Car-body and heavy-parts plants need a machine that takes over spot welding and the lifting of heavy parts, work that tires people and that they cannot repeat accurately. They ask for a six-axis industrial robot arm on its own pedestal, bolted to the floor beside the line. It works two shifts a day in a hall at 5 to 40 °C, among weld spatter and dust.

The controller stands in a separate cabinet, and its lines plug in at the rear of the robot. The tool needs 24 V, signals and air at 6 bar on the forearm. The robot travels to site folded and in one piece.

This is a middle-priced product. The maker is a machine builder used to heavy parts. It has no machine for finishing hardened gear teeth, and the volume does not pay for large permanent moulds.

| Target or limit | Value |
|---|---|
| Yearly volume | 600 |
| Payload | 130 kg, its centre of gravity up to 200 mm ahead of the tool face and 200 mm off its axis |
| Reach, swivel axis to wrist centre | 2.6 m |
| Swivel | full circle, no blind sector |
| Wrist | bend 110° either way; forearm and tool roll 300° either way |
| Speed | three main axes 95°/s; forearm roll and bend 140°/s; tool roll 210°/s |
| Repeatability | 0.3 mm |
| Mass with pedestal | at most 1,750 kg |
| Height folded for transport | at most 2.4 m |
| Area bolted to the floor | at most 1,000 x 1,100 mm |
| Robot's base above the floor | 400 mm, to suit the line |
| Tool face | ISO 9409-1-125-6-M10 |
| Supply | 3 x 220 V, 7 kW on average |

---

**What 130 kg at 2.6 m asks**

1. *Load cases.* The payload weighs 1,275 N. With the tool face 225 mm from the wrist centre, its centre of gravity lies 425 mm ahead and 200 mm aside, a lever of 470 mm. That is 600 N m at the wrist. I estimate 55 kg for the wrist, 110 kg for the upper arm with its motors and 170 kg for the lower arm.

2. *Lengths.* The shoulder stands 260 mm ahead of the swivel axis. The lower arm is 1,000 mm long, and the wrist centre lies 1,375 mm ahead of the elbow and 200 mm above it. Fully straight this gives 260 + 1,000 + 1,389 = 2,649 mm. The buffers stop the elbow 23° short of straight, which leaves 2,604 mm. With 1,330 mm ahead of the elbow the arm would reach 2,561 mm, 39 mm too little.

**Keeping weight and torque off the elbow**

3. *Driving the upper arm.* A motor and reducer at the elbow would be the simplest layout. They weigh 78 kg, and the lower arm's drive would then also hold the upper arm's moment: about 4.3 + 3.1 + 0.75 = 8.2 kN m. Instead, both motors sit at the shoulder, one outside each cheek. The left one swings the lower arm. The right one turns a 465 mm crank, and a link parallel to the lower arm passes its torque to the elbow housing's tail. Each drive now carries only its own share.

4. *The link's weak angle.* At full reach the link runs only 170 mm from the lower arm's line, so 3.1 kN m becomes 3.1 / 0.17 = 18 kN of pull. A 6216 bearing between crank and arm hub carries it with half of the balancers' pull: 18 + 5.5 = 24 kN, of a static rating of 55.

5. *Balancing.* With the lower arm 80° forward, weight and payload ask an estimated 4.3 kN m, more than the drive's rated 3.8. A counterweight at 0.4 m would need 2,600 / (9.81 x 0.4) = 660 kg and break the mass limit. Two spring cans hang between the elbow axis and anchors 240 mm above the shoulder. Each holds two nested springs, pulling 441 x 8.4 + 312 x 5.7 = 5.5 kN at full lean. Together they give 2.6 kN m.

6. *Elbow.* One 60 mm shaft runs through both ears of the lower arm and carries the balancers' overhung pull. Its nut clamps the taper roller bearings on a spacer, so their thrust cannot spread the fork.

**A full circle with the cables inside**

7. *Swivel drive.* The motor stands beside the axis and drives a 94-tooth gear by a 27-tooth pinion. A hollow 49:1 reducer leaves the middle free for the harness. Its 1,080 mm between clamps twists by 180 / 1.08 = 167° per metre.

8. *Swivel stop.* A fixed 38 mm block, with the 56 mm dog and its two 8 mm pads, would cost 110 mm at a radius of 366 mm: 17° of blind sector. A lever that swings 34° either way gives the whole circle. In an overrun, estimated at 4.6 kJ, the lever bends and is then replaced.

**A slim wrist**

9. *Wrist motors.* On the forearm, three 11 kg motors would load the elbow and sit in the spatter. They go behind the elbow, where they help to balance the arm. Three concentric shafts run through the forearm to the roll reducer and to bevel gears in the wrist. No motor cable crosses the wrist's joints.

10. *Forearm.* The tube is 158 mm across with an 8 mm wall, in aluminium A356. Payload and wrist put 2.7 kN m / 134,600 mm³ = 20 MPa into it. Iron would weigh 2.6 times as much at the end of the arm.

| Axis | Needed at rest | Rated | Peak |
|---|---|---|---|
| 1 swivel | 0 | 3.7 kN m | 9.0 kN m |
| 2 lower arm | 1.8 kN m after the springs, at 60° forward | 3.8 | 9.3 |
| 3 upper arm | 1,275 x 1.859 + 540 x 1.389 = 3.1 kN m | 3.8 | 9.3 |
| 4 forearm roll | 600 + 120 = 720 N m | 798 N m | 2,000 N m |
| 5 bend | 720 N m | 773 | 1,940 |
| 6 tool roll | 1,275 x 0.2 = 255 N m | 459 | 1,150 |

The 120 N m counts the whole wrist at the tool face, which is pessimistic. The swivel's peak torque reaches full speed in about half a second with the arm out (estimate). The shoulder brakes hold 45 x 171 = 7.7 kN m.

**Standing and travelling**

11. *Pedestal.* It is a welded S235 box with 8 mm walls on a floor plate of 860 x 970 mm. Its top is faced after welding, so that the base does not rock.

12. *Folding.* With the lower arm upright the robot would be 2.69 m high. Laid back 63°, the elbow drops to 1,734 mm and the top motor's corner stands at 2.15 m.

**Making 600 a year**

- Swivel frame, lower arm, crank, link and connector box: ductile iron in sand moulds, which suit hollow shapes at this volume. Base and motor adapters: grey iron.
- Elbow housing, forearm tube, wrist body and bend housing: sand-cast A356. The seats need machining stock and the cores need openings.
- Reducer seats and elbow bores are bored in line, because each pair shares an axis.
- Spur gears: 16MnCr5, hobbed and case-hardened. A gear works hones the flanks.
- Shafts and pins: mostly turned and ground. Sheet covers and brackets: laser-cut, some also bent.
- Bought: six servo motors with brakes and encoders, six cycloidal reducers, bevel gears, bearings, seals and connectors.

**Cables**

Four connectors and two air inlets sit at the rear. The wrist's harness climbs inside the lower arm, slides through an acetal guide and is clamped in the elbow housing. Tool power, signals and air end at a junction under a hood on the forearm.

**Assembly and service**

1. Weld and face the pedestal.
2. Join swivel reducer, base and frame. Bolt them on and add the connector box and motor 1.
3. Pin the link to the crank, join crank and lower arm, and lift them between the cheeks.
4. Fit the shoulder reducers from outside, then adapters and motors.
5. Build the upper arm and wrist on a bench, and shim the bevel gears.
6. Hoist it on, fit trunnions and elbow shaft, and pin the link.
7. Pin on the closed balancers with the lower arm upright.
8. Draw in the harness, grease, fit the covers and zero the axes.

Motors come off from outside. Prop the arm first, because the shoulder brakes come off with them. The gear rooms have a nipple and a plug.

**Check against the brief**

- Payload: met at rest. Axis 5 is the tightest, with 720 of 773 N m. The working cycle is to be tested.
- Reach: met, at 2,604 mm (2,600 asked) with the elbow at its buffer. Axis 3 needs 3.1 of its 3.8 kN m there.
- Swivel: met, ±180°. Wrist: met, bend ±125° (110 asked) and both rolls ±360° (300 asked).
- Speed: met, at 105, 160 and 240°/s (95, 140 and 210 asked) with the motors below 3,000 rpm.
- Repeatability: to be tested.
- Mass: met, at an estimated 1,500 kg (limit 1,750). Folded height: met, 2.15 m (limit 2.4), in one piece.
- Floor area: met, 860 x 970 mm (limit 1,000 x 1,100). Base height: met, 400 mm.
- Tool face: met. Rim, central recess, screws and pin hole follow the standard. With a plain 40 mm bore, tools could centre only on the rim. The recess is 80 mm across and 8 mm deep. It leaves 51 - 8.5 - 40 = 2.5 mm of steel beside the carrier screws' counterbores and 11 mm under its floor, through which the dowel's hole runs.
- Tool's 24 V, signals and air on the forearm: met, by 22 poles of 5 A and an 8 mm hose.
- Supply: planned for 3 x 220 V, but the cabinet isn't in the model yet; average power to be worked out for the working cycle and tested.
- Two shifts: bearing and gear life to be worked out. 5 to 40 °C, spatter and dust: motors, seals and harness to be tested.
- Volume: the processes suit 600 a year. Price: not costed; to be done before release.

Weak spots, all still open:

- Peak torque on axis 3 at full reach would pull 9.3 / 0.17 = 55 kN. The balancers' 5.5 make it 60, over the crank bearing's static rating of 55. An emergency stop is estimated at 45 + 5.5 = 50.5 kN. The controller must limit axis 3 to 7.6 kN m there, which pulls 7.6 / 0.17 = 45 kN too; that limit isn't in the model yet. The stopping load must be worked out, and a larger bearing fitted if it passes 55.
- Peak torques reach about 2.5 times the reducers' ratings, which the supplier must confirm for short loads; otherwise the controller must cap them.
- The upper arm cannot use its whole 150° at every angle of the lower arm. The buyer must be asked whether the remaining space suits the line.
- The bend arm's screwed joint holds an estimated 2,400 N m by friction, while axis 5 peaks at 1,940. Its eight screws stand 32 and 55 mm off the arm's middle; at 22 and 45 mm they would hold only 1,900. The joint sits 137 mm nearer the load, which lowers its share; the reserve is to be worked out at the screws' least preload and tested. A slip would leave the excess to two locating dowels, so a short reserve calls for larger screws.

design.py (build123d, millimetres) builds the pieces and their assembly, and ends with product, the parts list, where each made piece names the folder of its shop programs. Its other words: bodies: what moves as one, the first standing still; joins: how the copies of a body hold; joints: a tree, each at 0 in the pose drawn; stops: copies that meet at the end of a range; loops: pins that close a linkage; couples: gears, screws, belts and cables; followers: pushed along until they touch; springs: their two ends; cables: drawn only; order: each copy with the way it comes from, and how far; show: about six seconds of the product at work; stands: false if it is held, hung or bolted down; mounted: what a wall, door or bench holds; pushed: stays until it is moved on; yearly: how many are made in a year; spec: the ratings, loads, sizes and flows of such a product; drives: what moves each axis; tools: tool points with their payload; tolerances: datums, sizes and fits that matter, by piece. Part 1 of 6:

FILE: design.py
"""Six-axis parallel-link robot, 130 kg payload, 2.6 m reach, on its pedestal. The arm points to -y; its left side is +x."""
import math
from collections import namedtuple
from functools import cache

from build123d import *


# ---------------------------------------------------------------- axes and pose
PEDESTAL_H = 400
NECK_Z = 250  # underside of the swivel frame, above the base's
SHOULDER_Y, SHOULDER_Z = -260, 630  # axes 2 and 3 in the swivel frame
LOWER_ARM_L = 1000
CRANK_L = 465
TUBE_Z = 200  # axis 4 above the elbow
WRIST_Y = -1375
FLANGE_A = 225  # tool face from the wrist centre
LINK_X = -76
BALANCER_X = 226
ANCHOR_RISE = 240  # balancer anchors above axis 2
LEAN, PITCH, BEND = 63, 5, 44  # lower arm back, upper arm down, wrist down
TAIL_DROP = 9.5  # the tail's pivot lies so many degrees under the tube's direction
STOCK = 3  # on the machined faces of castings
DRAFT = 2
SNUG, PRESS, TIGHT = 0.01, 0.02, 0.08  # interference of bearings and keyed hubs, of bushes and captive pins, of large pins and sleeves
FLOAT, GROWTH = 0.5, 1  # axial room of a bearing that only steadies; at the free ends of the steel shafts in the aluminium tube
GEAR_SHIM, BEARING_SHIM = 0.5, 1  # chosen at assembly for the bevel gears' backlash and the link bearings' preload
SLIP = 0.1  # off the spigots of motors and reducers
LIGHT_GRIP = {52: 0.03, 80: 0.04, 90: 0.05, 110: 0.06}  # interference of outer rings in aluminium, by their size: it lasts to 50 K over the room's warmth; the casting is warmed to 80 C to take them
DOWEL, SMALL_DOWEL, BOX_DOWEL, BASE_DOWEL = (10, 24), (8, 20), (16, 40), (12, 40)  # across and long; half of each is pressed into a made piece
ZERO_PIN = 6  # each axis but the first is zeroed where gauge pins in its two links stand in line
SIDES = (1, -1)

# ---------------------------------------------------------------- pedestal and base
PEDESTAL_W, PEDESTAL_L, PEDESTAL_Y, PEDESTAL_R, PEDESTAL_WALL = 732, 844, 62, 24, 8
FLOOR_W, FLOOR_L, FLOOR_T, FLOOR_R, FLOOR_EDGE_R = 860, 970, 15, 20, 2
FLOOR_WINDOW = (600, 712, 60)
FLOOR_HOLES, FLOOR_HOLE_D = [(a * x, b * y) for x, y in ((325, 455), (398, 378)) for a in SIDES for b in SIDES], 22
TOP_T, TOP_PLATE, TOP_EDGE_R = 23, 25, 12  # the top is faced after welding
TOP_WINDOW_D = 80  # a drain; the harness's loop lies round it
WALL_H, SIDE_L = PEDESTAL_H - FLOOR_T - TOP_T, 724
BASE_W, BASE_T, BASE_PAD_Z, BASE_REAR = 684, 40, 46, 410
BASE_BOLTS = [(a * x, b * y) for x, y in ((312, 234), (234, 312)) for a in SIDES for b in SIDES]
BASE_CORNER, FOOT, FOOT_RELIEF = 314, 170, 2
BASE_PIN_HOLES = [(a * 276, b * BASE_CORNER) for a in SIDES for b in SIDES]
BASE_DOWELS = BASE_PIN_HOLES[::3]  # two of them, across the base, stand on the pedestal's dowels
BASE_SEAT_Z, BASE_DECK_Z = 165, 135
BOX_W, BOX_D, BOX_Z0, BOX_Z1, BOX_TOWER_Z, BOX_WALL = 280, 145, 10, 280, 382, 22
BOX_OPENING, BOX_OPENING_R = (BOX_W / 2 - 20, BOX_Z0 + 18, BOX_Z1 - 22), 18  # half its width, bottom, top
SHELF_L, SHEET_T, COVER_R = 134, 2, 3
GASKET_T, GASKET_GAP = 2, 1.6  # free and squeezed
SOCKET_X, SOCKET_Z, SOCKET_D = 87, (68, 150), 52
SOCKETS = {"Encoder socket": (SOCKET_X, SOCKET_Z[0]), "Tool socket": (SOCKET_X, SOCKET_Z[1]), "Arm power socket": (-SOCKET_X, SOCKET_Z[0]), "Main power socket": (-SOCKET_X, SOCKET_Z[1])}
LEVER_L, LEVER_W, LEVER_T, LEVER_BOSS_R, LEVER_SWING, STOP_PIN_D, STOP_PIN_SEAT = 215, 38, 50, 28, 34, 36, 70
LEVER_HEAD = (130, 14, 40)  # across, thick at its tips and at the stem
STOP_PIN_DEPTH, TOWER_X, TOWER_FRONT, TOWER_REAR, TOWER_LIP, STOP_CHEEK_H, STOP_CHEEK_R = 90, 84, 30, 112, (18, 12), 58, 20  # depths are from the box's front
Coil = namedtuple("Coil", "wire d coils free")
STOP_SPRING, STOP_SPRING_L = Coil(2, 18, 8, 46), 50
POST_D, POST_EYE, POST_RING, SPRING_BLOCK = 6, 12, (9, 14, 3), (76, 40, 12)
ZERO_ANGLE, POINTER_T, POINTER_GAP = 105, 3, 4  # where the pointer of axis 1 meets its scale

# ---------------------------------------------------------------- swivel frame
TABLE_R, TABLE_Z0, TABLE_Z1 = 397, 120, 142
CHEEK_X, FRAME_TOP, BRIDGE_Z, FRAME_FRONT, FRAME_WALL = 140, 820, 420, -440, 14
# The frame's walls from the side (y, z, radius) and from the front (x, z, radius); a facet takes off each lower corner.
FRAME_SIDE = [(-352, 126), (-437, 214, 130), (-437, 470, 300), (-459, 646, 200), (-375, FRAME_TOP), (-152, FRAME_TOP), (-46, 655, 400), (46, 350, 60), (172, 268, 50), (172, 126)]
FLANK_X, FRAME_PAD_T = 310, 20
FRAME_FLANK = [(FLANK_X, 100), (FLANK_X, 384, 100), (249, 564, 100), (249, 850)]
FACET_FOOT, FACET_TURN, FACET_LEAN, FRAME_FRONT_R, FRAME_REAR_R = (300, -212, 126), 40, 30, 40, 22
RECESS_R = 174
LUG_X0, LUG_X1, ANCHOR_D, EYE_R, EYE_W = 148, 200, 36, 45, 50
MOTOR1_Z, MOTOR1_LAND, MOTOR1_LAND_R = 210, 225, 84
FRONT_COVER, FRONT_COVER_Z = (260, 160), 323
NAMEPLATE, NAMEPLATE_X, NAMEPLATE_Y, NAMEPLATE_Z, NAMEPLATE_T = (176, 142), 331, -140, 306, 1.5
STOP_BLOCK, BLOCK_FOOT = (120, 44, 34), 8
BUFFER_D, BUFFER_H = 44, 30
DOG_W, DOG_Y, DOG_Z, DOG_R0, DOG_R1, DOG_CORNER = 56, -366, 61, 330, 395, 10
DOG_PAD_W, DOG_PAD_Z, DOG_PAD_R, DOG_BUFFER = 270, 94, 390, (36, 8)
CRANK_BUFFER_Y, CRANK_BUFFER_Z, CRANK_STOP = 350, -104, -32  # the buffer lands 2 degrees past the range of axis 3

# ---------------------------------------------------------------- drives
MAIN_PLUG, WRIST_PLUG, SIGNAL_PLUG, PLUG_THREAD = (46, 78, 48, 40), (40, 78, 44, 30), (32, 58, 38, 24), 12  # across, to the elbow, tail, thread
Servo = namedtuple("Servo", "side corner flange spigot pcd hole length cap shaft reach key rotor socket tap plug bell chamfer ribs")  # ribs: the first groove off the middle, pitch, count, width, from, to
MAIN_SERVO = Servo(220, 28, 18, 200, 235, 13.5, 187, 249, 35, 58, (10, 8, 32), 120, 134, (12, 28), MAIN_PLUG, 14, 48, (25, 6, 6, 3, 18, 172))
WRIST_SERVO = Servo(130, 10, 12, 110, 145, 9, 165, 228, 20, 45, (6, 6, 20), 74, 130, (6, 16), WRIST_PLUG, 10, 0, (19, 6.5, 3, 3, 16, 129))
SERVO_SHOULDER, SERVO_FLUTE_R, CAP_D, SIGNAL_R, SIGNAL_BACK, POWER_RISE = 8, 15, 96, 72, 27, 22
MAIN_CABLE_D, ENCODER_D, TOOL_CABLE_D, HOSE_D, PORT_D = 16, 7, 10, 8, 38
SMALL_KEY, MAIN_KEY = WRIST_SERVO.key, MAIN_SERVO.key
KEYWAY = {6: (3.5, 2.8), 10: (5, 3.3)}  # DIN 6885: depth in the shaft and in the hub
SWIVEL_MODULE, SWIVEL_TEETH, SWIVEL_PINION_TEETH, SWIVEL_GEAR_Z, SWIVEL_GEAR_W = 3, 94, 27, 92, 30
MOTOR1_XY = SWIVEL_MODULE * (SWIVEL_TEETH + SWIVEL_PINION_TEETH) / 2 * math.cos(math.radians(45))
SWIVEL_RATIO, SHOULDER_RATIO, ROLL_RATIO, WRIST_RATIO = 49, 171, 45, 55
SWIVEL_CARRIER_D, SWIVEL_CARRIER_PCD, SWIVEL_SPIGOT_D, SWIVEL_CASE_PCD, SWIVEL_GEAR_PCD, SWIVEL_GEAR_PILOT = 300, 236, 340, 372, 132, 100
CABLE_TUBE_D, CABLE_TUBE_SEAT, CABLE_TUBE_BORE, CABLE_TUBE_L = 70, 72, 65, 247
LINER = (63, 2, 268)  # across, wall, long
HUB_X, WEB_X, ADAPTER_X, MOTOR_X = 105, 172, 200, 238  # faces along the shoulder axis
SHOULDER_CARRIER_D, SHOULDER_CARRIER_PCD, SHOULDER_SPIGOT_D, SHOULDER_CASE_PCD, ADAPTER_D = 240, 200, 284, 308, 336
MODULE, GEAR_W = 2, 18
# The spur gears' flanks are honed after the quench to grade 7 of ISO 1328. The quench takes up to 0.13 of the backlash of axis 1 and 0.1 of the wrist's, on their fixed centres.
BACKLASH, HONE = 0.1, 0.02  # of a pair, in modules; off each flank
ARM_TEETH = {4: (90, 40), 5: (84, 46), 6: (78, 52)}  # wheel and pinion of each wrist axis
ARM_GEAR_Y = {4: -32, 5: 4, 6: 28}  # front faces of their teeth
MOTOR_SPREAD = MODULE * sum(ARM_TEETH[4]) / 2
CROSS_TEETH, LAY_TEETH = 60, 45
LARGE_BEVEL, SMALL_BEVEL, LAY_BEVEL = (2, 36, 10), (2.5, 22, 12), (2.5, 20, 12)  # module, teeth, face
LAY_A = MODULE * (CROSS_TEETH + LAY_TEETH) / 2
BEVEL_BACK = 42  # of the small bevel gears, from their apex
WRIST_CASE_D, WRIST_SPIGOT_D, WRIST_CASE_PCD, WRIST_CARRIER_D, WRIST_CARRIER_PCD, WRIST_CASE_Z = 200, 152, 174, 124, 102, 40
ROLL_SPIGOT_D, ROLL_CASE_PCD, ROLL_CARRIER_PCD = 160, 176, 122
# bore, outside, width, grams
BEARINGS = {"6820": (100, 125, 13, 310), "6216": (80, 140, 26, 1450), "6010": (50, 80, 16, 260), "6913": (65, 90, 13, 210), "16007": (35, 62, 9, 110),
            "6304": (20, 52, 15, 145), "6004": (20, 42, 12, 69), "6904": (20, 37, 9, 37), "30212": (60, 110, 23.75, 900), "30208": (40, 80, 19.75, 420)}
SEALS = {"swivel": (70, 90, 10), "elbow": (90, 110, 12), "pivot": (60, 80, 8), "roll": (56, 72, 8), "bend": (35, 42, 4), "centre": (20, 26, 4), "support": (70, 85, 8)}
BUSH, NEEDLE = (40, 44, 40), (20, 26, 16)
# DIN 471 and DIN 472, by the shaft or bore: thickness, the groove's diameter and width, the ring's breadth
CIRCLIPS = {20: (1.2, 19, 1.3, 2.6), 36: (1.75, 34, 1.85, 4), 50: (2, 47, 2.15, 5.1), 52: (2, 55, 2.15, 4.7), 80: (2.5, 83.5, 2.65, 7), 90: (3, 93.5, 3.15, 7.6)}
SHAFT_WASHER, PINION_WASHER = (6.6, 27, 3), (13.5, 43, 8)  # bore, outside, thickness
NARROW_WASHERS = {10: (10.5, 18, 1.6), 12: (13, 20, 2)}  # ISO 7092
HUB_DRAW = 0.5  # a pinion's seat is so much longer than its motor's shaft, so that the end screw clamps the hub against the shaft's shoulder

# ---------------------------------------------------------------- lower arm, crank, link, balancers
# along the arm, half width, front, rear, corner radius
ARM_ROWS = [(-20, 128, -178, 96, 34), (130, 130, -190, 112, 38), (260, 130, -170, 104, 40), (420, 128, -146, 82, 40), (650, 130, -120, 82, 38), (850, 140, -94, 90, 34), (985, 146, -80, 86, 30)]
ARM_WALL, ARM_REAR, HUB_R, SKIRT_X, BELL_ROOM_R, EAR_X = 11, 84, 174, 135, 166, -28
FORK_X0, FORK_X1, FORK_R, TRUNNION_D, TRUNNION_PCD = 112, 155, 97, 186, 160
BUFFER_SEAT, FOLD_BUFFER, STRETCH_BUFFER_X = 82, (-32, 454), -67
FOLD_STOP, HORN_LAND = 2, (366, 474)  # axis 3 less axis 2 where the horn meets its buffer; its land, along the lower arm
TYPE_PLATE, TYPE_PLATE_AT, TYPE_PLATE_T = (100, 56), (34, 628), 1.5
EAR_PAD, EAR_PAD_X, EAR_PAD_Y, EAR_PAD_Z = (32, 132, 6), 126, 100, 954
SWITCH_CAM, SWITCH_CAM_Z = (24, 68, 6), 928
FORK_FLOOR, ELBOW_SHIM = 845, 1  # the shim lies under the right trunnion's flange
CLEVIS_R, CLEVIS_OUT, CLEVIS_IN, PIVOT_D = 67, 58, 34, 60
LINK_EYE_R, LINK_EYE_W, LINK_W, LINK_H, LINK_BOW, LINK_LAND = 58, 64, 52, 90, 70, 3
PIN_SEAT_D = 39.98  # g6: a link pin slides through its bearings' inner rings and is pressed into its ear alone
ELBOW_SHAFT_D, ELBOW_THREAD, ELBOW_NUT, TRUNNION_END = 59.98, (50, 1.5), (70, 11), 184
JOURNAL_D, JOURNAL_X0, JOURNAL_X1, CAP_SCREW_GAP, PIN_CAP_D, PIN_CAP_T = 40, LUG_X1, 252, 22, 64, 6
CAN_D, CAN_WALL, CAN_Z0, CAN_Z1, HEAD_Z, PLATE_Z, PLATE_D, PLATE_T, PLATE_PCD = 160, 5, 130, 616, 110, 632, 182, 12, 164
ROD_D, ROD_L, ROD_SEAT, EYE_NECK = 40, 515, 20, 65
ROD_GROUND_D = ROD_D - 0.08  # its hard chrome brings it to f7, as the bush asks
# Each pack pulls 2.3 kN with the lower arm upright and 5.5 kN at 80 degrees forward, where the two carry 2.6 of the 4.3 kN m that weight and payload ask.
# Over that stroke the outer wire goes from 350 to 720 MPa and the inner from 140 to 530, which shot-peened wire bears for good; the coils keep the gaps of EN 13906-1.
SPRINGS = {"Balancer spring": Coil(12.5, 144, 13, 690), "Inner spring": Coil(10, 114, 16, 545)}
SPRING_STEP, SPRING_SEAT, GUIDE_RING = 8, PLATE_Z - 4, (146.4, 149.5, 4)
OUTER_PILOT, INNER_PILOT = (spring.d - 2 * spring.wire - 1 for spring in SPRINGS.values())

# ---------------------------------------------------------------- upper arm and wrist
HOUSING_X, CASE_FRONT, CASE_REAR, CASE_R, CASE_BORE, TUBE_PCD = 105, -110, 75, 125, 188, 220
# The housing from the side (y, z, radius), without its clevis, and a wall from above (x, y, radius): waisted in the fork, it swells to the cover.
HOUSING_SIDE = [(414, 105, 50), (58, 116, 16), (58, 176), (-82, 176), (-82, -82, 80), (52, -82, 52), (96, -20, 40), (205, -47, 150), (378, -72, 36)]
HOUSING_PLAN, HOUSING_EDGE_R, HOUSING_WALL = [(93, -120), (93, 104, 200), (HOUSING_X, 186, 200)], 10, 13
TAIL_END, TAIL_SLANT, TAIL_END_R, TAIL_BLEND = [(405, 200), (405, -40, 44), (30, -170)], 9, 16, 22  # where the tail ends beside the clevis
TAIL_EAR_X, TAIL_FLARE = CLEVIS_OUT + 1.5, (354, 402)  # the right wall sweeps out to the outer ear
TAIL_RIB_X, TAIL_RIB_T = 32, 14
ELBOW_BEARING_X, SLEEVE_D, CHANNEL_ROOF = 68, 96, 78
ELBOW_COVER, ELBOW_COVER_Y, ELBOW_COVER_Z, ELBOW_COVER_X = (180, 120), 304, 27, HOUSING_X
TUBE_L, TUBE_R, TUBE_WALL, BELL_R, TUBE_FLANGE_T, TUBE_NOSE, NOSE_SEAT = 1020, 79, 8, 98, 22, 60, 24
LAND_STOCK, LAND_CUTTER, LAND_PATH_R, LAND_ANGLES = 2, (80, 6), 134.5, (21, 69)  # the flange's screws bear on four lands, which a side mill cuts between the ribs
TUBE_BOSS_X, TUBE_BOSS_Z, TUBE_BOSS_Y = 73, 56, (-508, -303)
GUARD_FRONT, GUARD_REAR, GUARD_Z0, GUARD_Z1 = -585, -288, 44, 150
CONDUIT_D, CLAMP_R, CLAMP_L = 18, 32, 40
ROLL_Y, BARREL_R, DRUM_R, DRUM_X = 210, 53, 106, -81  # from the wrist centre
# The wrist's neck swells into the drum, and flares into the roll flange as far as the washers there allow: y, from x, to x, half height
NECK_ROWS = [(0, -68, 46, 48), (48, -76, 48, 48), (95, -70, 49, 48), (140, -50, 49, 48), (191, -51, 51, 51)]
DRUM_BOSS_H, DRUM_BOSS_RISE, NOSE_BOSS = 76, 3, (12, 30, 60)  # the boss on the barrel's front: x, radius, reach
BEND_OUT_X, TOOL_OUT_A = DRUM_X - WRIST_CASE_Z, 206  # output faces of reducers 5 and 6
LEG_X0, LEG_X1, LEG_R, LAY_R, LEG_WALL, WRIST_COVER_T = 52, 106, 74, 59, 11, 8
BEND_ARM_X, BEND_ARM_T, BEND_ARM_END = -118, 24, 78
TOOL_D, TOOL_PCD = 160, 125  # rim, screws and pin hole of ISO 9409-1-125-6-M10
TOOL_RECESS, TOOL_RECESS_DEPTH = 80, 8  # the standard's central recess; 2.5 of steel stays beside the carrier screws' counterbores
STUB_SEAT, STUB_COLLAR, SOCKET_L = 50, 53, 35
CROSS_X0, CROSS_X1, CROSS_GEAR_X, CROSS_CLIP_X, LEG_FLOOR, GEAR_ROOM = 19, 104, 75, 101, 84, 1.5

# ---------------------------------------------------------------- way of the wrist's harness
LANES = {"encoder": (12, -24), "power": (18, -8), "tool": (TOOL_CABLE_D, 7), "tool air": (HOSE_D, 17), "arm air": (HOSE_D, 26)}  # its lines lie side by side: across, and off the middle
BAND_CLAMP, BAND_SCREW_X, BAND_SCREW_SINK, BRACKET_T = (90, 24, 32), 38, 6, 4  # wide, along the lines, high
BAND_X, FRAME_BAND, ARM_BAND, ELBOW_BAND_Y = 38, (-238, 397), (-114, 200), 86  # the clamps' middles: y and z in the frame and in the lower arm, y in the elbow housing
WINDOW, WINDOW_Y, WINDOW_COLLAR = (116, 70, 12), -47, 40
GUIDE, GUIDE_T, GUIDE_EYE, GUIDE_EDGE_R, GUIDE_SCREW_X = (152, 84, 12), 10, (84, 40, 14), 4, 67
GUIDE_SLEEVE = (6.4, 9, GUIDE_T)


# ================================================================ sketches and features
WAYS = {"+X": (1, 0, 0), "-X": (-1, 0, 0), "+Y": (0, 1, 0), "-Y": (0, -1, 0), "+Z": (0, 0, 1), "-Z": (0, 0, -1)}
SIDE = {1: "+X", -1: "-X"}
COARSE = {3: 0.5, 4: 0.7, 5: 0.8, 6: 1, 8: 1.25, 10: 1.5, 12: 1.75, 16: 2, 20: 2.5}
# Machining of a piece. Each place has its z pointing out of the metal.
Seat = namedtuple("Seat", "name place d depth cored over boss lead", defaults=(0, 0, STOCK + 1, 0, 0))  # a round face or bore; boss: the spigot that stays in it
Pad = namedtuple("Pad", "name place w h over", defaults=(STOCK + 1,))
Holes = namedtuple("Holes", "name places d depth kind counter through pitch", defaults=("drill", None, False, None))  # kind: drill, tap or ream
Slot = namedtuple("Slot", "name place w length depth")


def shaft_for(bearing):
    """k5"""
    return BEARINGS[bearing][0] + SNUG


def bore_for(bearing, light=False):
    """N7 in iron and steel, R7 in aluminium."""
    d = BEARINGS[bearing][1]
    return d - (LIGHT_GRIP[d] if light else SNUG)


def facing(at, up, turn=0):
    """The place at a point whose z looks along an axis."""
    return Plane(at, x_dir=(0, 1, 0) if "X" in up else (1, 0, 0), z_dir=WAYS[up]).location * Rot(0, 0, turn)


def polar(r, angle):
    return r * math.cos(math.radians(angle)), r * math.sin(math.radians(angle))


def ring(place, pcd, count, z=0, flip=False):
    """Places on a bolt circle, half a pitch off the place's x."""
    return [place * Pos(*polar(pcd / 2, 360 * (k + 0.5) / count), z) * Rot(180 * flip, 0, 0) for k in range(count)]


def spots(place, points, z=0):
    return [place * Pos(u, v, z) for u, v in points]


def corners(w, h, inset=0):
    return [(a * (w / 2 - inset), b * (h / 2 - inset)) for a in SIDES for b in SIDES]


def raised(places, z):
    return [p * Pos(0, 0, z) for p in places]


def outline(points):
    """The face within corners (u, v) or (u, v, radius)."""
    if sum(a[0] * b[1] - a[1] * b[0] for a, b in zip(points, [*points[1:], points[0]])) < 0:
        points = points[::-1]
    at, arcs = [Vector(p[0], p[1]) for p in points], []
    for k, p in enumerate(at):
        r = points[k][2] if len(points[k]) > 2 else 0
        a, b = (at[k - 1] - p).normalized(), (at[(k + 1) % len(at)] - p).normalized()
        half = math.radians(a.get_angle(b)) / 2
        arcs.append((p + a * r / math.tan(half), p + (a + b).normalized() * (r / math.sin(half) - r), p + b * r / math.tan(half)) if r else (p,))
    edges = []
    for arc, after in zip(arcs, arcs[1:] + arcs[:1]):
        edges += [Edge.make_three_point_arc(*arc)] if len(arc) > 1 else []
        edges += [Edge.make_line(arc[-1], after[0])] if (arc[-1] - after[0]).length > 1e-6 else []
    return Face(Wire(edges))


def mirrored(points):
    return [*points, *((-p[0], *p[1:]) for p in points[::-1])]


def inset(points, wall):
    """An open run of corners, moved to its right by a wall; its two ends keep their height."""
    at, result = [Vector(*p[:2]) for p in points], []
    ways = [(b - a).normalized() for a, b in zip(at, at[1:])]
    for k, p in enumerate(points):
        a, b = ways[max(k - 1, 0)], ways[min(k, len(ways) - 1)]
        q = at[k] + (Vector(a.Y + b.Y, -a.X - b.X) / (1 + a.dot(b)) if 0 < k < len(ways) else Vector(1 / a.Y, 0)) * wall
        result.append((q.X, q.Y, *(r + math.copysign(wall, a.cross(b).Z) for r in p[2:])))
    return result


def disc(r, u=0, v=0):
    return Face(Wire.make_circle(r)).moved(Pos(u, v))


def span(u0, u1, v0, v1, r=0):
    return outline([(u0, v0, r), (u1, v0, r), (u1, v1, r), (u0, v1, r)])


def oblong(w, h, r=0, u=0, v=0):
    return span(u - w / 2, u + w / 2, v - h / 2, v + h / 2, r)


def octagon(side, corner, r=0):
    h = side / 2
    return outline(mirrored([(h - corner, -h, r), (h, corner - h, r), (h, h - corner, r), (h - corner, h, r)]))


def hexagon(flats):
    return outline([polar(flats / math.sqrt(3), 60 * k) for k in range(6)])


def on_x(x, face):
    """A sketch in y and z; it extrudes toward +x."""
    return Plane.YZ.offset(x) * face


def on_y(y, face):
    """A sketch in x and z; it extrudes toward -y."""
    return Plane.XZ.offset(-y) * face


def on_z(z, face):
    return Plane.XY.offset(z) * face


def half_section(points):
    """Corners (r, z), to be revolved about z."""
    return on_y(0, outline(points))


def stepped(outside, inside=(), edge=0.5, sharp=0):
    """The corners (r, z) of a turned piece from its steps (diameter, from, to), chamfered but for the steps in its bore and the diameter "sharp". A step (d0, d1, from, to) is a cone."""
    def run(steps):
        return [p for s in steps for p in ((s[0] / 2, s[-2]), (s[-3] / 2, s[-1]))]
    z0, z1 = outside[0][-2], outside[-1][-1]
    points, hidden = run(outside) + run(inside or [(0, z0, z1)])[::-1], run(inside)[1:-1]
    points = [Vector(*p) for k, p in enumerate(points) if p != points[k - 1]]
    result = []
    for k, p in enumerate(points):
        a, b = p - points[k - 1], points[(k + 1) % len(points)] - p
        if 2 * p.X not in (0, sharp) and (p.X, p.Y) not in hidden and a.normalized().cross(b.normalized()).Z > 0.99:
            c = min(edge, a.length * 0.4, b.length * 0.4)
            result += [p - a.normalized() * c, p + b.normalized() * c]
        else:
            result.append(p)
    return [(round(p.X, 3), round(p.Y, 3)) for p in result]


def faired(rows, count):
    """Rows at even steps on curves through the given ones that never overshoot them."""
    rates = [[(v - u) / (b[0] - a[0]) for u, v in zip(a, b)] for a, b in zip(rows, rows[1:])]
    slopes = [rates[0], *([2 * p * q / (p + q) if p * q > 0 else 0 for p, q in zip(a, b)] for a, b in zip(rates, rates[1:])), rates[-1]]
    result = []
    for i in range(count):
        s = rows[0][0] + (rows[-1][0] - rows[0][0]) * i / (count - 1)
        k = max(j for j in range(len(rates)) if rows[j][0] <= s)
        h = rows[k + 1][0] - rows[k][0]
        t = (s - rows[k][0]) / h
        result.append([(1 + 2 * t) * (1 - t) ** 2 * a + t * (1 - t) ** 2 * h * p + t * t * (3 - 2 * t) * b + t * t * (t - 1) * h * q
                       for a, b, p, q in zip(rows[k], rows[k + 1], slopes[k], slopes[k + 1])])
    return result


def cutters(cuts):
    """What machining takes away."""
    def spun(points, place):
        return Solid.revolve(half_section(points), 360, Axis.Z).moved(place)
    result = []
    for c in cuts:
        if isinstance(c, Seat):
            r, b = c.d / 2, c.boss / 2
            inner = [(b - c.lead, c.over), (b - c.lead, 0), (b, -c.lead)] if b and c.lead else [(b, c.over)]
            outer = [(r, -c.lead), (r + c.lead, 0), (r + c.lead, c.over)] if c.lead and not b else [(r, c.over)]
            result.append(spun([*inner, (b, -c.depth), (r, -c.depth), *outer], c.place))
        elif isinstance(c, Pad):
            result.append(Solid.extrude(oblong(c.w, c.h, 10), (0, 0, c.over)).moved(c.place))
        elif isinstance(c, Slot):
            result.append(Solid.extrude(on_z(-c.depth, oblong(c.length, c.w, c.w / 2)), (0, 0, c.depth + 1)).moved(c.place))
        else:
            mouth = [(c.d / 2, -c.counter[1]), (c.counter[0] / 2, -c.counter[1]), (c.counter[0] / 2, 1)] if c.counter else [(c.d / 2, 1)]
            result += [spun([(0, 1), (0, -c.depth), (c.d / 2, -c.depth), *mouth], p) for p in c.places]
    return result


def machined(blank, cuts):
    with BuildPart() as piece:
        add(blank)
        add(cutters([c for c in cuts if not isinstance(c, Holes)]), mode=Mode.SUBTRACT, clean=False)
        add(cutters([c for c in cuts if isinstance(c, Holes)]), mode=Mode.SUBTRACT)
    return piece.part


def turned(section, cuts=()):
    with BuildPart() as piece:
        revolve(half_section(section), Axis.Z)
        if cuts:
            add(cutters(cuts), mode=Mode.SUBTRACT)
    return piece.part


def softened(face, amount, r):
    """A cast boss or web, rounded along both its faces."""
    with BuildPart(mode=Mode.PRIVATE) as boss:
        extrude(face, amount)
        fillet(boss.faces().filter_by(Axis((0, 0, 0), face.normal_at())).edges(), r)
    return boss.part


def is_seam(part, edge):
    """Its two faces meet without a corner."""
    a, b = (f.normal_at(edge @ 0.5) for f in part.faces() if edge in f.edges())
    return a.dot(b) > 0.999


def shaft_keyway(d, z, key=SMALL_KEY):
    return Slot("keyway", facing((d / 2, 0, z), "+X", 90), key[0], key[2], KEYWAY[key[0]][0])


def key_place(d, z, key=SMALL_KEY):
    return shaft_keyway(d, z, key).place * Pos(0, 0, -KEYWAY[key[0]][0])


def shaft_groove(d, z):
    """For a circlip, from z upward."""
    _, root, w, _ = CIRCLIPS[d]
    return Seat("circlip groove", Pos(0, 0, z + w), d + 2, w, over=0, boss=root)


def bore_groove(d, place):
    """For a circlip in an aluminium bore, from a place outward."""
    _, root, w, _ = CIRCLIPS[d]
    return Seat("circlip groove", place * Pos(0, 0, w), root, w, d - LIGHT_GRIP[d], over=0)


def seal_seat(name, place, cored):
    return Seat("seal seat", place, SEALS[name][1], SEALS[name][2] + FLOAT, cored, over=1, lead=0.5)


def set_screw_hole(hub, bore, z):
    """A quarter turn from the key."""
    return Holes("set screw", [facing((0, hub / 2, z), "+Y")], 6 if hub >= 50 else 5, (hub - bore) / 2 + 1, "tap", through=True)


def dowel_holes(name, places, size=DOWEL):
    return Holes(name, places, size[0], size[1] / 2, "ream")


def dowel_seats(places, size=DOWEL):
    """In a reducer, which its pilot centres."""
    return Holes("dowel seats", places, size[0] + 2 * SLIP, size[1] / 2 + 2)


def zero_holes(places, depth=12):
    return Holes("zero pins", places, ZERO_PIN, depth, "ream")


def hub_keyway(d, key=SMALL_KEY):
    return span(0, d / 2 + KEYWAY[key[0]][1], -key[0] / 2, key[0] / 2)


def flank_angle(module, teeth, r):
    """Half the width of a 20 degree involute tooth at a radius, in degrees."""
    pitch, pressure = module * teeth / 2, math.radians(20)
    at = math.acos(min(pitch * math.cos(pressure) / r, 1))
    return math.degrees((math.pi - BACKLASH) * module / 4 / pitch + math.tan(pressure) - pressure - math.tan(at) + at)


def tooth_gaps(module, teeth):
    """What the hob takes from a spur gear; a tooth stays on +x."""
    pitch, step = module * teeth / 2, 360 / teeth
    radii = [pitch - 0.9 * module, pitch, pitch + 1.1 * module]
    root, foot = pitch - 1.25 * module, flank_angle(module, teeth, radii[0]) + math.degrees(0.2 * module / pitch)
    a, b = ([polar(r, turn + way * flank_angle(module, teeth, r)) for r in radii] for turn, way in ((0, 1), (step, -1)))
    gap = Face(Wire([Edge.make_three_point_arc(*a), Edge.make_line(a[2], b[2]), Edge.make_three_point_arc(*b[::-1]),
                     *Wire.make_polygon([b[0], polar(root, step - foot), polar(root, foot), a[0]], close=False).edges()]))
    return [gap.rotate(Axis.Z, k * step) for k in range(teeth)]


Gear = namedtuple("Gear", "module teeth z0 z1 section bore key cuts", defaults=(0, SMALL_KEY, ()))


def spur_gear(g):
    with BuildPart() as gear:
        revolve(half_section(g.section), Axis.Z)
        if g.bore:
            extrude(hub_keyway(g.bore, g.key), 200, both=True, mode=Mode.SUBTRACT)
        if g.cuts:
            add(cutters(g.cuts), mode=Mode.SUBTRACT)
        extrude([on_z(g.z0 - 0.2, gap) for gap in tooth_gaps(g.module, g.teeth)], g.z1 - g.z0 + 0.4, dir=(0, 0, 1), mode=Mode.SUBTRACT)
    return gear.part


def in_mesh(driver, driver_teeth, place, teeth, point):
    """The place of a gear, turned so that it meshes with another at a point."""
    def bearing(p):
        v = (p.inverse() * point).position
        return math.degrees(math.atan2(v.Y, v.X))
    return place * Rot(0, 0, bearing(place) - (0.5 - bearing(driver) * driver_teeth / 360) * 360 / teeth)


# ================================================================ where the links stand
ORIGIN = Location()
BASE = Pos(0, 0, PEDESTAL_H)
FRAME = BASE * Pos(0, 0, NECK_Z)
SHOULDER = FRAME * Pos(0, SHOULDER_Y, SHOULDER_Z)
LOWER = SHOULDER * Rot(-LEAN, 0, 0)
CRANK = SHOULDER * Rot(PITCH - TAIL_DROP, 0, 0)
UPPER = LOWER * Pos(0, 0, LOWER_ARM_L) * Rot(LEAN + PITCH, 0, 0)
TAIL_Y, TAIL_Z = polar(CRANK_L, -TAIL_DROP)
LINK = CRANK * Pos(LINK_X, CRANK_L, 0) * Rot(TAIL_DROP - PITCH - LEAN, 0, 0)
TUBE = UPPER * Pos(0, CASE_FRONT, TUBE_Z)
WRIST = UPPER * Pos(0, WRIST_Y, TUBE_Z)
HAND = WRIST * Rot(BEND, 0, 0)
ANCHOR = SHOULDER * Pos(0, 0, ANCHOR_RISE)
BALANCER_L = (ANCHOR.position - UPPER.position).length
BALANCERS = [Plane(UPPER.position + Vector(s * BALANCER_X, 0, 0), x_dir=(s, 0, 0), z_dir=ANCHOR.position - UPPER.position).location for s in SIDES]
PISTON_Z = BALANCER_L - EYE_NECK - ROD_L - ROD_SEAT
SPRING_ENDS = dict(zip(SPRINGS, ((PISTON_Z - SPRING_STEP, SPRING_SEAT), (PISTON_Z, SPRING_SEAT - SPRING_STEP))))
SPRING_L = {name: z1 - z0 for name, (z0, z1) in SPRING_ENDS.items()}


# ================================================================ pedestal
FLOOR_CUTS = [Holes("clamp holes", spots(Pos(0, 0, FLOOR_T), corners(660, 772)), 9, FLOOR_T, through=True)]  # inside the pedestal


def floor_blank():
    with BuildPart() as plate:
        with BuildSketch():
            RectangleRounded(FLOOR_W, FLOOR_L, FLOOR_R)
            RectangleRounded(*FLOOR_WINDOW, mode=Mode.SUBTRACT)
            with Locations(*FLOOR_HOLES):
                Circle(FLOOR_HOLE_D / 2, mode=Mode.SUBTRACT)
        extrude(amount=FLOOR_T)
    return plate.part


def make_floor_plate():
    with BuildPart() as plate:
        add(machined(floor_blank(), FLOOR_CUTS))
        fillet(plate.faces().sort_by(Axis.Z)[-1].outer_wire().edges(), FLOOR_EDGE_R)
    return plate.part


def make_pedestal_wall():
    """Bent round the front, the left and the rear; the side plate closes it."""
    with BuildPart() as wall:
        with BuildSketch():
            RectangleRounded(PEDESTAL_W, PEDESTAL_L, PEDESTAL_R)
            RectangleRounded(PEDESTAL_W - 2 * PEDESTAL_WALL, PEDESTAL_L - 2 * PEDESTAL_WALL, PEDESTAL_R - PEDESTAL_WALL, mode=Mode.SUBTRACT)
            Rectangle(FLOOR_W, SIDE_L, align=(Align.MAX, Align.CENTER), mode=Mode.SUBTRACT)
        extrude(amount=WALL_H)
    return wall.part


def make_pedestal_side():
    """Its seams are ground flush."""
    with BuildPart() as side:
        extrude(oblong(SIDE_L, WALL_H), PEDESTAL_WALL)
    return side.part


TOP_FACE = Pos(0, -PEDESTAL_Y, TOP_T)
TOP_CUTS = [Holes("base bolts", spots(TOP_FACE, BASE_BOLTS), 20, TOP_T, "tap", through=True),
            Holes("base dowels", spots(TOP_FACE, BASE_DOWELS), BASE_DOWEL[0], TOP_T, "ream", through=True)]


def make_pedestal_top():
    with BuildPart() as top:
        extrude(oblong(PEDESTAL_W, PEDESTAL_L, PEDESTAL_R), TOP_T)
        fillet(top.edges().group_by(Axis.Z)[-1], TOP_EDGE_R)
        extrude(disc(TOP_WINDOW_D / 2, 0, -PEDESTAL_Y), TOP_T, mode=Mode.SUBTRACT)
        add(cutters(TOP_CUTS), mode=Mode.SUBTRACT)
    return top.part


# ================================================================ base and connector box
BOX = facing((0, BASE_REAR, 0), "+Y", 180)  # u is -x, v is z
BOX_SCREWS, BOX_DOWELS = [(a * 100, z) for a in SIDES for z in (45, 235)], [(a * 62, 232) for a in SIDES]
NIPPLE_R, NIPPLE_Z, GREASE_R, GREASE_WAY = 236, 150, 140, Rot(0, 0, -30)
BASE_NIPPLE = GREASE_WAY * Pos(NIPPLE_R, 0, NIPPLE_Z) * Rot(0, 90, 0)
GREASE_RISER = GREASE_WAY * Pos(GREASE_R, 0, 0)  # up through the reducer's carrier
TUNNEL_Z, BUNDLE_Z, BUNDLE_D, BUNDLE_CORE = 128, 48, 57, 70
TUNNEL_CLAMP, TUNNEL_CLAMP_SCREWS = facing((0, 250, TUNNEL_Z), "-Z"), [(s * 46, 0) for s in SIDES]
CARRIER_SCREWS = ring(Pos(0, 0, BASE_DECK_Z), SWIVEL_CARRIER_PCD, 16, flip=True)
SWIVEL_DOWEL = Pos(SWIVEL_CARRIER_PCD / 2, 0, BASE_SEAT_Z)
BASE_CUTS = [
    *(Pad("foot", facing((x, y, 0), "-Z"), FOOT + 10, FOOT + 10) for x, y in corners(BASE_W, BASE_W, FOOT / 2)),
    Seat("screw face", facing((0, 0, BASE_DECK_Z), "-Z"), 280, cored=90),
    Seat("top", Pos(0, 0, BASE_SEAT_Z + 5), 424, cored=BUNDLE_CORE - 2),
    Seat("carrier pilot", Pos(0, 0, BASE_SEAT_Z + 5), SWIVEL_CARRIER_D, 5, BUNDLE_CORE - 2, lead=1),
    Seat("cable tube seat", Pos(0, 0, BASE_SEAT_Z), 82, 6 + FLOAT, BUNDLE_CORE - 2, over=1, lead=0.5),
    *(Seat("bolt seat", p, 42) for p in spots(Pos(0, 0, BASE_PAD_Z), BASE_BOLTS)),
    Pad("box face", BOX * Pos(0, 140), 290, 290),
    Holes("pin holes", spots(Pos(0, 0, BASE_PAD_Z + 2), BASE_PIN_HOLES), BASE_DOWEL[0], BASE_PAD_Z + 2, "ream", through=True),
    Holes("jacking holes", spots(Pos(0, 0, BASE_PAD_Z + 2), corners(2 * BASE_CORNER, 2 * BASE_CORNER)), 20, BASE_PAD_Z - 18, "tap", through=True),
    Holes("bolt holes", spots(Pos(0, 0, BASE_PAD_Z), BASE_BOLTS), 22, BASE_PAD_Z, through=True),
    Holes("carrier screws", CARRIER_SCREWS, 17.5, BASE_SEAT_Z - BASE_DECK_Z, through=True),
    dowel_holes("carrier dowel", [SWIVEL_DOWEL]),
    Holes("box screws", spots(BOX, BOX_SCREWS), 16, 28, "tap"),
    dowel_holes("box dowels", spots(BOX, BOX_DOWELS), BOX_DOWEL),
    Holes("harness clamp screws", spots(TUNNEL_CLAMP, TUNNEL_CLAMP_SCREWS), 6, 14, "tap"),
    Holes("grease port", [BASE_NIPPLE], 10, 10, "tap", pitch=1),
    Holes("grease way", [BASE_NIPPLE], 8, NIPPLE_R - GREASE_R + 6),
    Holes("grease riser", [GREASE_RISER * Pos(0, 0, BASE_SEAT_Z)], 6, BASE_SEAT_Z - NIPPLE_Z)]


@cache
def base_casting():
    h = BASE_W / 2
    with BuildPart() as base:
        extrude(on_z(-STOCK, outline(mirrored([(h, -h, 30), (h, h, 30), (270, h, 60), (140, BASE_REAR - 8, 0)]))), BASE_T + STOCK, taper=DRAFT)
        fillet(base.edges().group_by(Axis.Z)[-1], 5)
        relief = oblong(2 * BASE_W, 2 * BASE_W) - [span(h - FOOT, h + 4, h - FOOT, h + 4, 10).rotate(Axis.Z, 90 * k) for k in range(4)]
        extrude(on_z(FOOT_RELIEF, relief), -10, mode=Mode.SUBTRACT)  # it stands on its corners
        pad = outline([(h - 7, 188, 8), (h - 7, h - 7, 24), (188, h - 7, 8)])
        for k in range(4):
            extrude(on_z(BASE_T - 2, pad.rotate(Axis.Z, 90 * k)), BASE_PAD_Z + 4 - BASE_T, taper=12)
            fillet(base.edges(Select.NEW), 3)
        extrude([on_z(20, outline([(h + 4, 262), (h + 4, h + 4), (262, h + 4)]).rotate(Axis.Z, 90 * k)) for k in range(4)], -30, mode=Mode.SUBTRACT)  # room for a crowbar
        revolve(half_section([(0, 30), (332, 30), (329, 55, 6), (256, 60, 22), (244, 130, 14), (207, BASE_SEAT_Z + 5 + STOCK, 4), (0, BASE_SEAT_Z + 5 + STOCK)]), Axis.Z)
        fillet(base.edges(Select.NEW), 5)
        extrude(on_y(BASE_REAR - 10, outline(mirrored([(134, 20), (126, 165, 30)]))), 250)  # cable tunnel
        fillet(base.edges(Select.NEW).filter_by(lambda e: e.center().Z > 30), 4)
        extrude(on_x(-131, outline([(BASE_REAR + STOCK, FOOT_RELIEF), (BASE_REAR + STOCK, BOX_Z1), (370, BOX_Z1, 4), (362, FOOT_RELIEF)])), 262)
        extrude(BASE_NIPPLE * disc(11), -30)
        fillet(base.edges(Select.NEW), 3)
        revolve(half_section([(0, -10), (236, -10), (226, 116, 16), (190, BASE_DECK_Z - STOCK, 20), (52, BASE_DECK_Z - STOCK, 4), (BUNDLE_CORE / 2, 152, 4), (BUNDLE_CORE / 2, 190), (0, 190)]),
                Axis.Z, mode=Mode.SUBTRACT)
        extrude(on_y(BASE_REAR + 10, outline(mirrored([(84, -10), (78, TUNNEL_Z, 20)]))), 240, mode=Mode.SUBTRACT)
        extrude(on_z(0, outline([(-4, -h - 2), (4, -h - 2), (0, 3 - h)])), BASE_T + 2, mode=Mode.SUBTRACT)  # mark of the centre line
    return base.part


def make_base():
    return machined(base_casting(), BASE_CUTS)


PANEL_H, PANEL_Z, PANEL_D = BOX_Z1 - BOX_Z0 - 4, (BOX_Z0 + BOX_Z1) / 2, BOX_D + GASKET_GAP
GASKET, PANEL = Pos(0, PANEL_Z, BOX_D), Pos(0, PANEL_Z, PANEL_D)
PANEL_SCREWS = [(a * (BOX_W / 2 - 10), b * (PANEL_H / 2 - 8)) for a in (1, 0, -1) for b in (1, 0, -1) if a or b]
BOX_TOP = Pos(0, BOX_Z1, 0) * Rot(-90, 0, 0)  # v is -z
SHELF_SCREWS = [(a * 70, -BOX_D + 15) for a in SIDES]
TOWER_TOP = Pos(0, BOX_TOWER_Z, 72) * Rot(-90, 0, 0)
LIP_TOP = TOWER_TOP * Pos(0, 0, TOWER_LIP[1])
KEEPER, KEEPER_T = (214, 46), 6
KEEPER_SCREWS, SPRING_BLOCK_SCREWS = [(a * 95, b * 12) for a in SIDES for b in SIDES], [(a * 20, SPRING_BLOCK[2] / 2) for a in SIDES]
POINTER_SCREWS = [(98, 33), (122, 33)]
AIR_INLETS, BOX_SIDE_SCREWS = ([facing((s * BOX_W / 2, v, 56), SIDE[s]) for v in (171, 228)] for s in SIDES)
STOP_PIVOT = BOX_TOP * Pos(0, -STOP_PIN_DEPTH, 0)

# At the end of its swing the lever's flank lies on the round corner of a cheek.
STOP_CHEEK_X = ((STOP_PIN_DEPTH - TOWER_FRONT - STOP_CHEEK_R) * math.sin(math.radians(LEVER_SWING)) + LEVER_W / 2 + STOP_CHEEK_R) / math.cos(math.radians(LEVER_SWING)) - STOP_CHEEK_R
EARTH_SCREW, EARTH_BAR_SCREWS = Pos(0, 190, BOX_WALL), [(s * 21, v - PANEL_Z) for s in SIDES for v in (55, 92, 151)]
BOX_CUTS = [
    Pad("base face", facing((0, 145, 0), "-Z"), BOX_W + 24, 296),
    Pad("panel face", Pos(0, 145, BOX_D), BOX_W + 24, 296),
    Seat("stop pin", STOP_PIVOT, STOP_PIN_D, STOP_PIN_SEAT + 1, over=1, lead=1),
    Holes("box screws", spots(ORIGIN, BOX_SCREWS, BOX_WALL), 17.5, BOX_WALL, counter=(26, 2), through=True),
    Holes("box dowels", spots(facing((0, 0, 0), "-Z", 180), BOX_DOWELS), BOX_DOWEL[0], BOX_WALL, "ream", through=True),
    Holes("panel screws", spots(GASKET, PANEL_SCREWS), 6, 14, "tap"),
    Holes("shelf screws", spots(BOX_TOP, SHELF_SCREWS), 6, 14, "tap"),
    Holes("keeper screws", spots(TOWER_TOP, KEEPER_SCREWS) + spots(LIP_TOP, POINTER_SCREWS), 6, 14, "tap"),
    Holes("earth screw", [EARTH_SCREW], 6, 14, "tap"),
    Holes("air inlets", AIR_INLETS, 16, 20, "tap", through=True, pitch=1.5),
    Holes("side screws", BOX_SIDE_SCREWS, 10, 20, "tap", through=True)]


def box_opening():
    half, bottom, top = BOX_OPENING
    return span(-half, half, bottom, top, BOX_OPENING_R)


@cache
def connector_box_casting():
    """z runs to the rear, y upward."""
    with BuildPart() as box:
        extrude(on_z(-STOCK, span(-BOX_W / 2, BOX_W / 2, BOX_Z0, BOX_Z1, 6)), BOX_D + 2 * STOCK)
        extrude(on_z(BOX_WALL, box_opening()), BOX_D, mode=Mode.SUBTRACT)
        extrude(on_z(-10, span(-78, 78, BOX_OPENING[1], 128, 20)), BOX_WALL + 14, mode=Mode.SUBTRACT)
        for s in SIDES:  # cheeks and posts of the swivel stop
            side, cheek = s * BOX_W / 2, s * STOP_CHEEK_X
            extrude(on_y(BOX_Z1 + STOP_CHEEK_H, outline([(cheek, TOWER_FRONT, STOP_CHEEK_R), (side, TOWER_FRONT, 6), (side, TOWER_REAR, 6), (cheek, TOWER_REAR, 6)])), STOP_CHEEK_H + 8)
            with BuildPart():
                extrude(on_y(BOX_TOWER_Z + TOWER_LIP[1], span(s * TOWER_X, side, TOWER_FRONT, TOWER_REAR, 6)), BOX_TOWER_Z + TOWER_LIP[1] - BOX_Z1)
                extrude(on_x(-BOX_W, span(BOX_TOWER_Z, 2 * BOX_TOWER_Z, TOWER_FRONT + TOWER_LIP[0], BOX_D)), 2 * BOX_W, mode=Mode.SUBTRACT)
        extrude(on_z(12, span(-36, 36, BOX_Z1 - STOP_PIN_SEAT, BOX_Z1 - 14, 6)), STOP_PIN_DEPTH + 24)  # rib round the stop's pin
    return box.part


def make_connector_box():
    return machined(connector_box_casting(), BOX_CUTS)


def flat_cover(size, t, holes):
    with BuildPart() as cover:
        with BuildSketch():
            RectangleRounded(*size, COVER_R)
            for d, points in holes.items():
                with Locations(*points):
                    Circle(d / 2, mode=Mode.SUBTRACT)
        extrude(amount=t)
    return cover.part


def make_connector_panel():
    return flat_cover((BOX_W, PANEL_H), SHEET_T, {6.6: PANEL_SCREWS, SOCKET_D + 0.4: [(u, v - PANEL_Z) for u, v in SOCKETS.values()], 4.5: EARTH_BAR_SCREWS})


def make_panel_gasket():
    with BuildPart() as gasket:
        add(flat_cover((BOX_W, PANEL_H), GASKET_T, {6.6: PANEL_SCREWS}))
        extrude(box_opening().moved(Pos(0, -PANEL_Z)), GASKET_T, mode=Mode.SUBTRACT)
    return gasket.part


def make_stop_keeper():
    return flat_cover(KEEPER, KEEPER_T, {6.6: KEEPER_SCREWS + SPRING_BLOCK_SCREWS})


def pointer_outline():
    u, v, _ = (TOWER_TOP.inverse() * BOX.inverse() * Pos(*polar(TABLE_R + POINTER_GAP, ZERO_ANGLE))).position
    return outline([(88, 24, 3), (132, 24, 3), (132, 42, 3), (u + 9, 42, 3), (u + 0.5, v), (u - 0.5, v), (u - 9, 42, 3), (88, 42, 3)])


def make_swivel_pointer():
    with BuildPart() as pointer:
        extrude(pointer_outline(), POINTER_T)
        with Locations(*[(u, v, POINTER_T) for u, v in POINTER_SCREWS]):
            Hole(3.3)
    return pointer.part


LEVER_Z = 6  # it lies on a washer of this thickness
SPRING_DROP = BOX_TOWER_Z - BOX_Z1 - LEVER_Z - LEVER_T - POST_EYE  # of the stop's spring, under the keeper
SPRING_BLOCK_AT = TOWER_TOP * Rot(-90, 0, 0)  # v is downward, z forward
BLOCK_POST = Pos(0, SPRING_DROP, SPRING_BLOCK[2])
HOOK_OFF = (POST_RING[0] - STOP_SPRING.wire) / 2 - 0.2  # a hook lies so far from the middle of its eye
SPRING_EYE = SPRING_BLOCK_AT * BLOCK_POST * Pos(0, 0, POST_EYE + HOOK_OFF)
LEVER_POST = Pos(0, (STOP_PIVOT.inverse() * SPRING_EYE).position.Y + STOP_SPRING_L + HOOK_OFF, LEVER_T)
LEVER_CUTS = [Seat("pivot", Pos(0, 0, LEVER_T), STOP_PIN_D, LEVER_T + 1, over=1, lead=1), Holes("spring post", [LEVER_POST], POST_D, 12, "tap")]
SPRING_BLOCK_CUTS = [Holes("screws", [facing((u, 0, SPRING_BLOCK[2] / 2), "-Y") for u, _ in SPRING_BLOCK_SCREWS], 6, 12, "tap"),
                     Holes("spring post", [BLOCK_POST], POST_D, SPRING_BLOCK[2], "tap", through=True)]
STOP_CLIP_Z = LEVER_Z + LEVER_T + 1.5
STOP_PIN = stepped([(STOP_PIN_D + 7, -STOP_PIN_SEAT - 5, -STOP_PIN_SEAT), (STOP_PIN_D + 2 * PRESS, -STOP_PIN_SEAT, -1), (STOP_PIN_D - SLIP / 2, -1, STOP_CLIP_Z + 4)], sharp=STOP_PIN_D + 2 * PRESS)
STOP_PIN_CUTS = [shaft_groove(STOP_PIN_D, STOP_CLIP_Z)]


def stop_lever_outline():
    r, h, (head, tips, root) = LEVER_BOSS_R, LEVER_W / 2, LEVER_HEAD
    return outline(mirrored([(r, -r, r), (r, 20, 30), (h, 50, 30), (h, LEVER_L - root, 15), (head / 2, LEVER_L - tips, 5), (head / 2, LEVER_L, 5)]))


def make_stop_lever():
    """The frame's dog swings it aside, so that axis 1 reaches 180 degrees either way, and its spring draws it back to the middle; 3 degrees on, it lies against a cheek.
    An overrun at full speed, reach and load (4.6 kJ with motor and gears) bends it round the cheek by 44 degrees at 6 kN m; its head holds the dog to 50 degrees, or 5.2 kJ.
    The dog pushes with 125 kN at most, which is 160 MPa in its root and 650 in the pin, so that only the lever has to be replaced."""
    with BuildPart() as lever:
        extrude(stop_lever_outline(), LEVER_T)
        add(cutters(LEVER_CUTS), mode=Mode.SUBTRACT)
    return lever.part


def make_stop_pin():
    return turned(STOP_PIN, STOP_PIN_CUTS)


def spring_block_outline():
    w, h, _ = SPRING_BLOCK
    return span(-w / 2, w / 2, 0, h, 2)


def make_spring_block():
    with BuildPart() as block:
        extrude(spring_block_outline(), SPRING_BLOCK[2])
        add(cutters(SPRING_BLOCK_CUTS), mode=Mode.SUBTRACT)
    return block.part


def make_stop_spring():
    return plain_tube(STOP_SPRING.d, STOP_SPRING.wire, STOP_SPRING_L)


SHELF_W, SHELF_TONGUE, SHELF_LIP = BOX_W + 10, 28, 20


def make_guard_shelf():
    """Its tongue lies on the box; y runs forward from the box's rear edge."""
    with BuildPart() as shelf:
        h = SHELF_W / 2
        extrude(on_y(SHELF_TONGUE, outline(mirrored([(h, SHEET_T - SHELF_LIP), (h, SHEET_T, 2 * SHEET_T)])[::-1]
                                           + mirrored([(h - SHEET_T, SHEET_T - SHELF_LIP), (h - SHEET_T, 0, SHEET_T)]))), SHELF_L + SHELF_TONGUE)
        with Locations(*[(u, v + BOX_D, SHEET_T) for u, v in SHELF_SCREWS]):
            Hole(3.3)
    return shelf.part


# ================================================================ swivel frame
SHOULDERS = [facing((0, SHOULDER_Y, SHOULDER_Z), SIDE[s]) for s in SIDES]  # z is the distance from the middle
ANCHORS = [facing((0, SHOULDER_Y, SHOULDER_Z + ANCHOR_RISE), SIDE[s]) for s in SIDES]
MOTOR1 = facing((MOTOR1_XY, MOTOR1_XY, MOTOR1_Z), "+Z")
FRONT = facing((0, FRAME_FRONT, FRONT_COVER_Z), "-Y")
FRONT_SCREWS, BATTERY_SCREWS = corners(*FRONT_COVER, 10), [(12, -12), (40, -12)]
NAME = facing((NAMEPLATE_X, NAMEPLATE_Y, NAMEPLATE_Z), "+X")
NAME_SCREWS = corners(*NAMEPLATE, 8)
BRIDGE = Pos(0, -409, BRIDGE_Z)
BLOCK_SCREWS = [(-32, 0), (32, 0)]
FRAME_BRACKET, FRAME_BRACKET_SCREWS = Pos(BAND_X, -374, BRIDGE_Z), [(-90, 0), (-20, 0), (30, 0)]
CHEEK_SCREWS = [p for place in SHOULDERS for p in spots(place, [(-94, 170 * place.z_axis.direction.X), (94, 170 * place.z_axis.direction.X)], 258)]
TRANSPORT_PADS = [facing((s * NAMEPLATE_X, y, 182), SIDE[s], s * turn) for s in SIDES for y, turn in ((-172, 40), (30, -40))]
BACK_BUFFER = Pos(112, -42, 523)
DOG = [facing((s * DOG_W / 2, DOG_Y, DOG_Z), SIDE[s]) for s in SIDES]
CRANK_LANDING = Pos(LINK_X, SHOULDER_Y, SHOULDER_Z) * Rot(PITCH - TAIL_DROP + CRANK_STOP, 0, 0) * Pos(0, CRANK_BUFFER_Y, CRANK_BUFFER_Z - BUFFER_H)
NECK_TOP = 162
RECESS = [(0, WEB_X + STOCK), (ADAPTER_D / 2, WEB_X + STOCK), (ADAPTER_D / 2, WEB_X - 1), (RECESS_R, WEB_X - 1), (RECESS_R + 8, 400), (0, 400)]  # the cutter runs out in the relief round the reducer's face
TOP_CLAMP, TOP_CLAMP_SCREWS = Pos(0, 0, NECK_TOP) * Rot(0, 0, -45), [(s * 58, 0) for s in SIDES]
FRAME_PLUG = Pos(-106, 106, 148)
FRAME_JUNCTION, FRAME_JUNCTION_SCREWS = Pos(0, -165, 148), [(s * 68, 0) for s in SIDES]
CABLE_PORTS = [facing((s * FLANK_X, -22, 292), SIDE[s]) for s in SIDES]
CLAMP_PADS = [facing((s * 328, 20, 285), SIDE[s]) for s in SIDES]
SWIVEL_BEARING_Z = SWIVEL_GEAR_Z + SWIVEL_GEAR_W + 6
SWIVEL_RELIEF_Z = SWIVEL_BEARING_Z + BEARINGS["6820"][2] + FLOAT
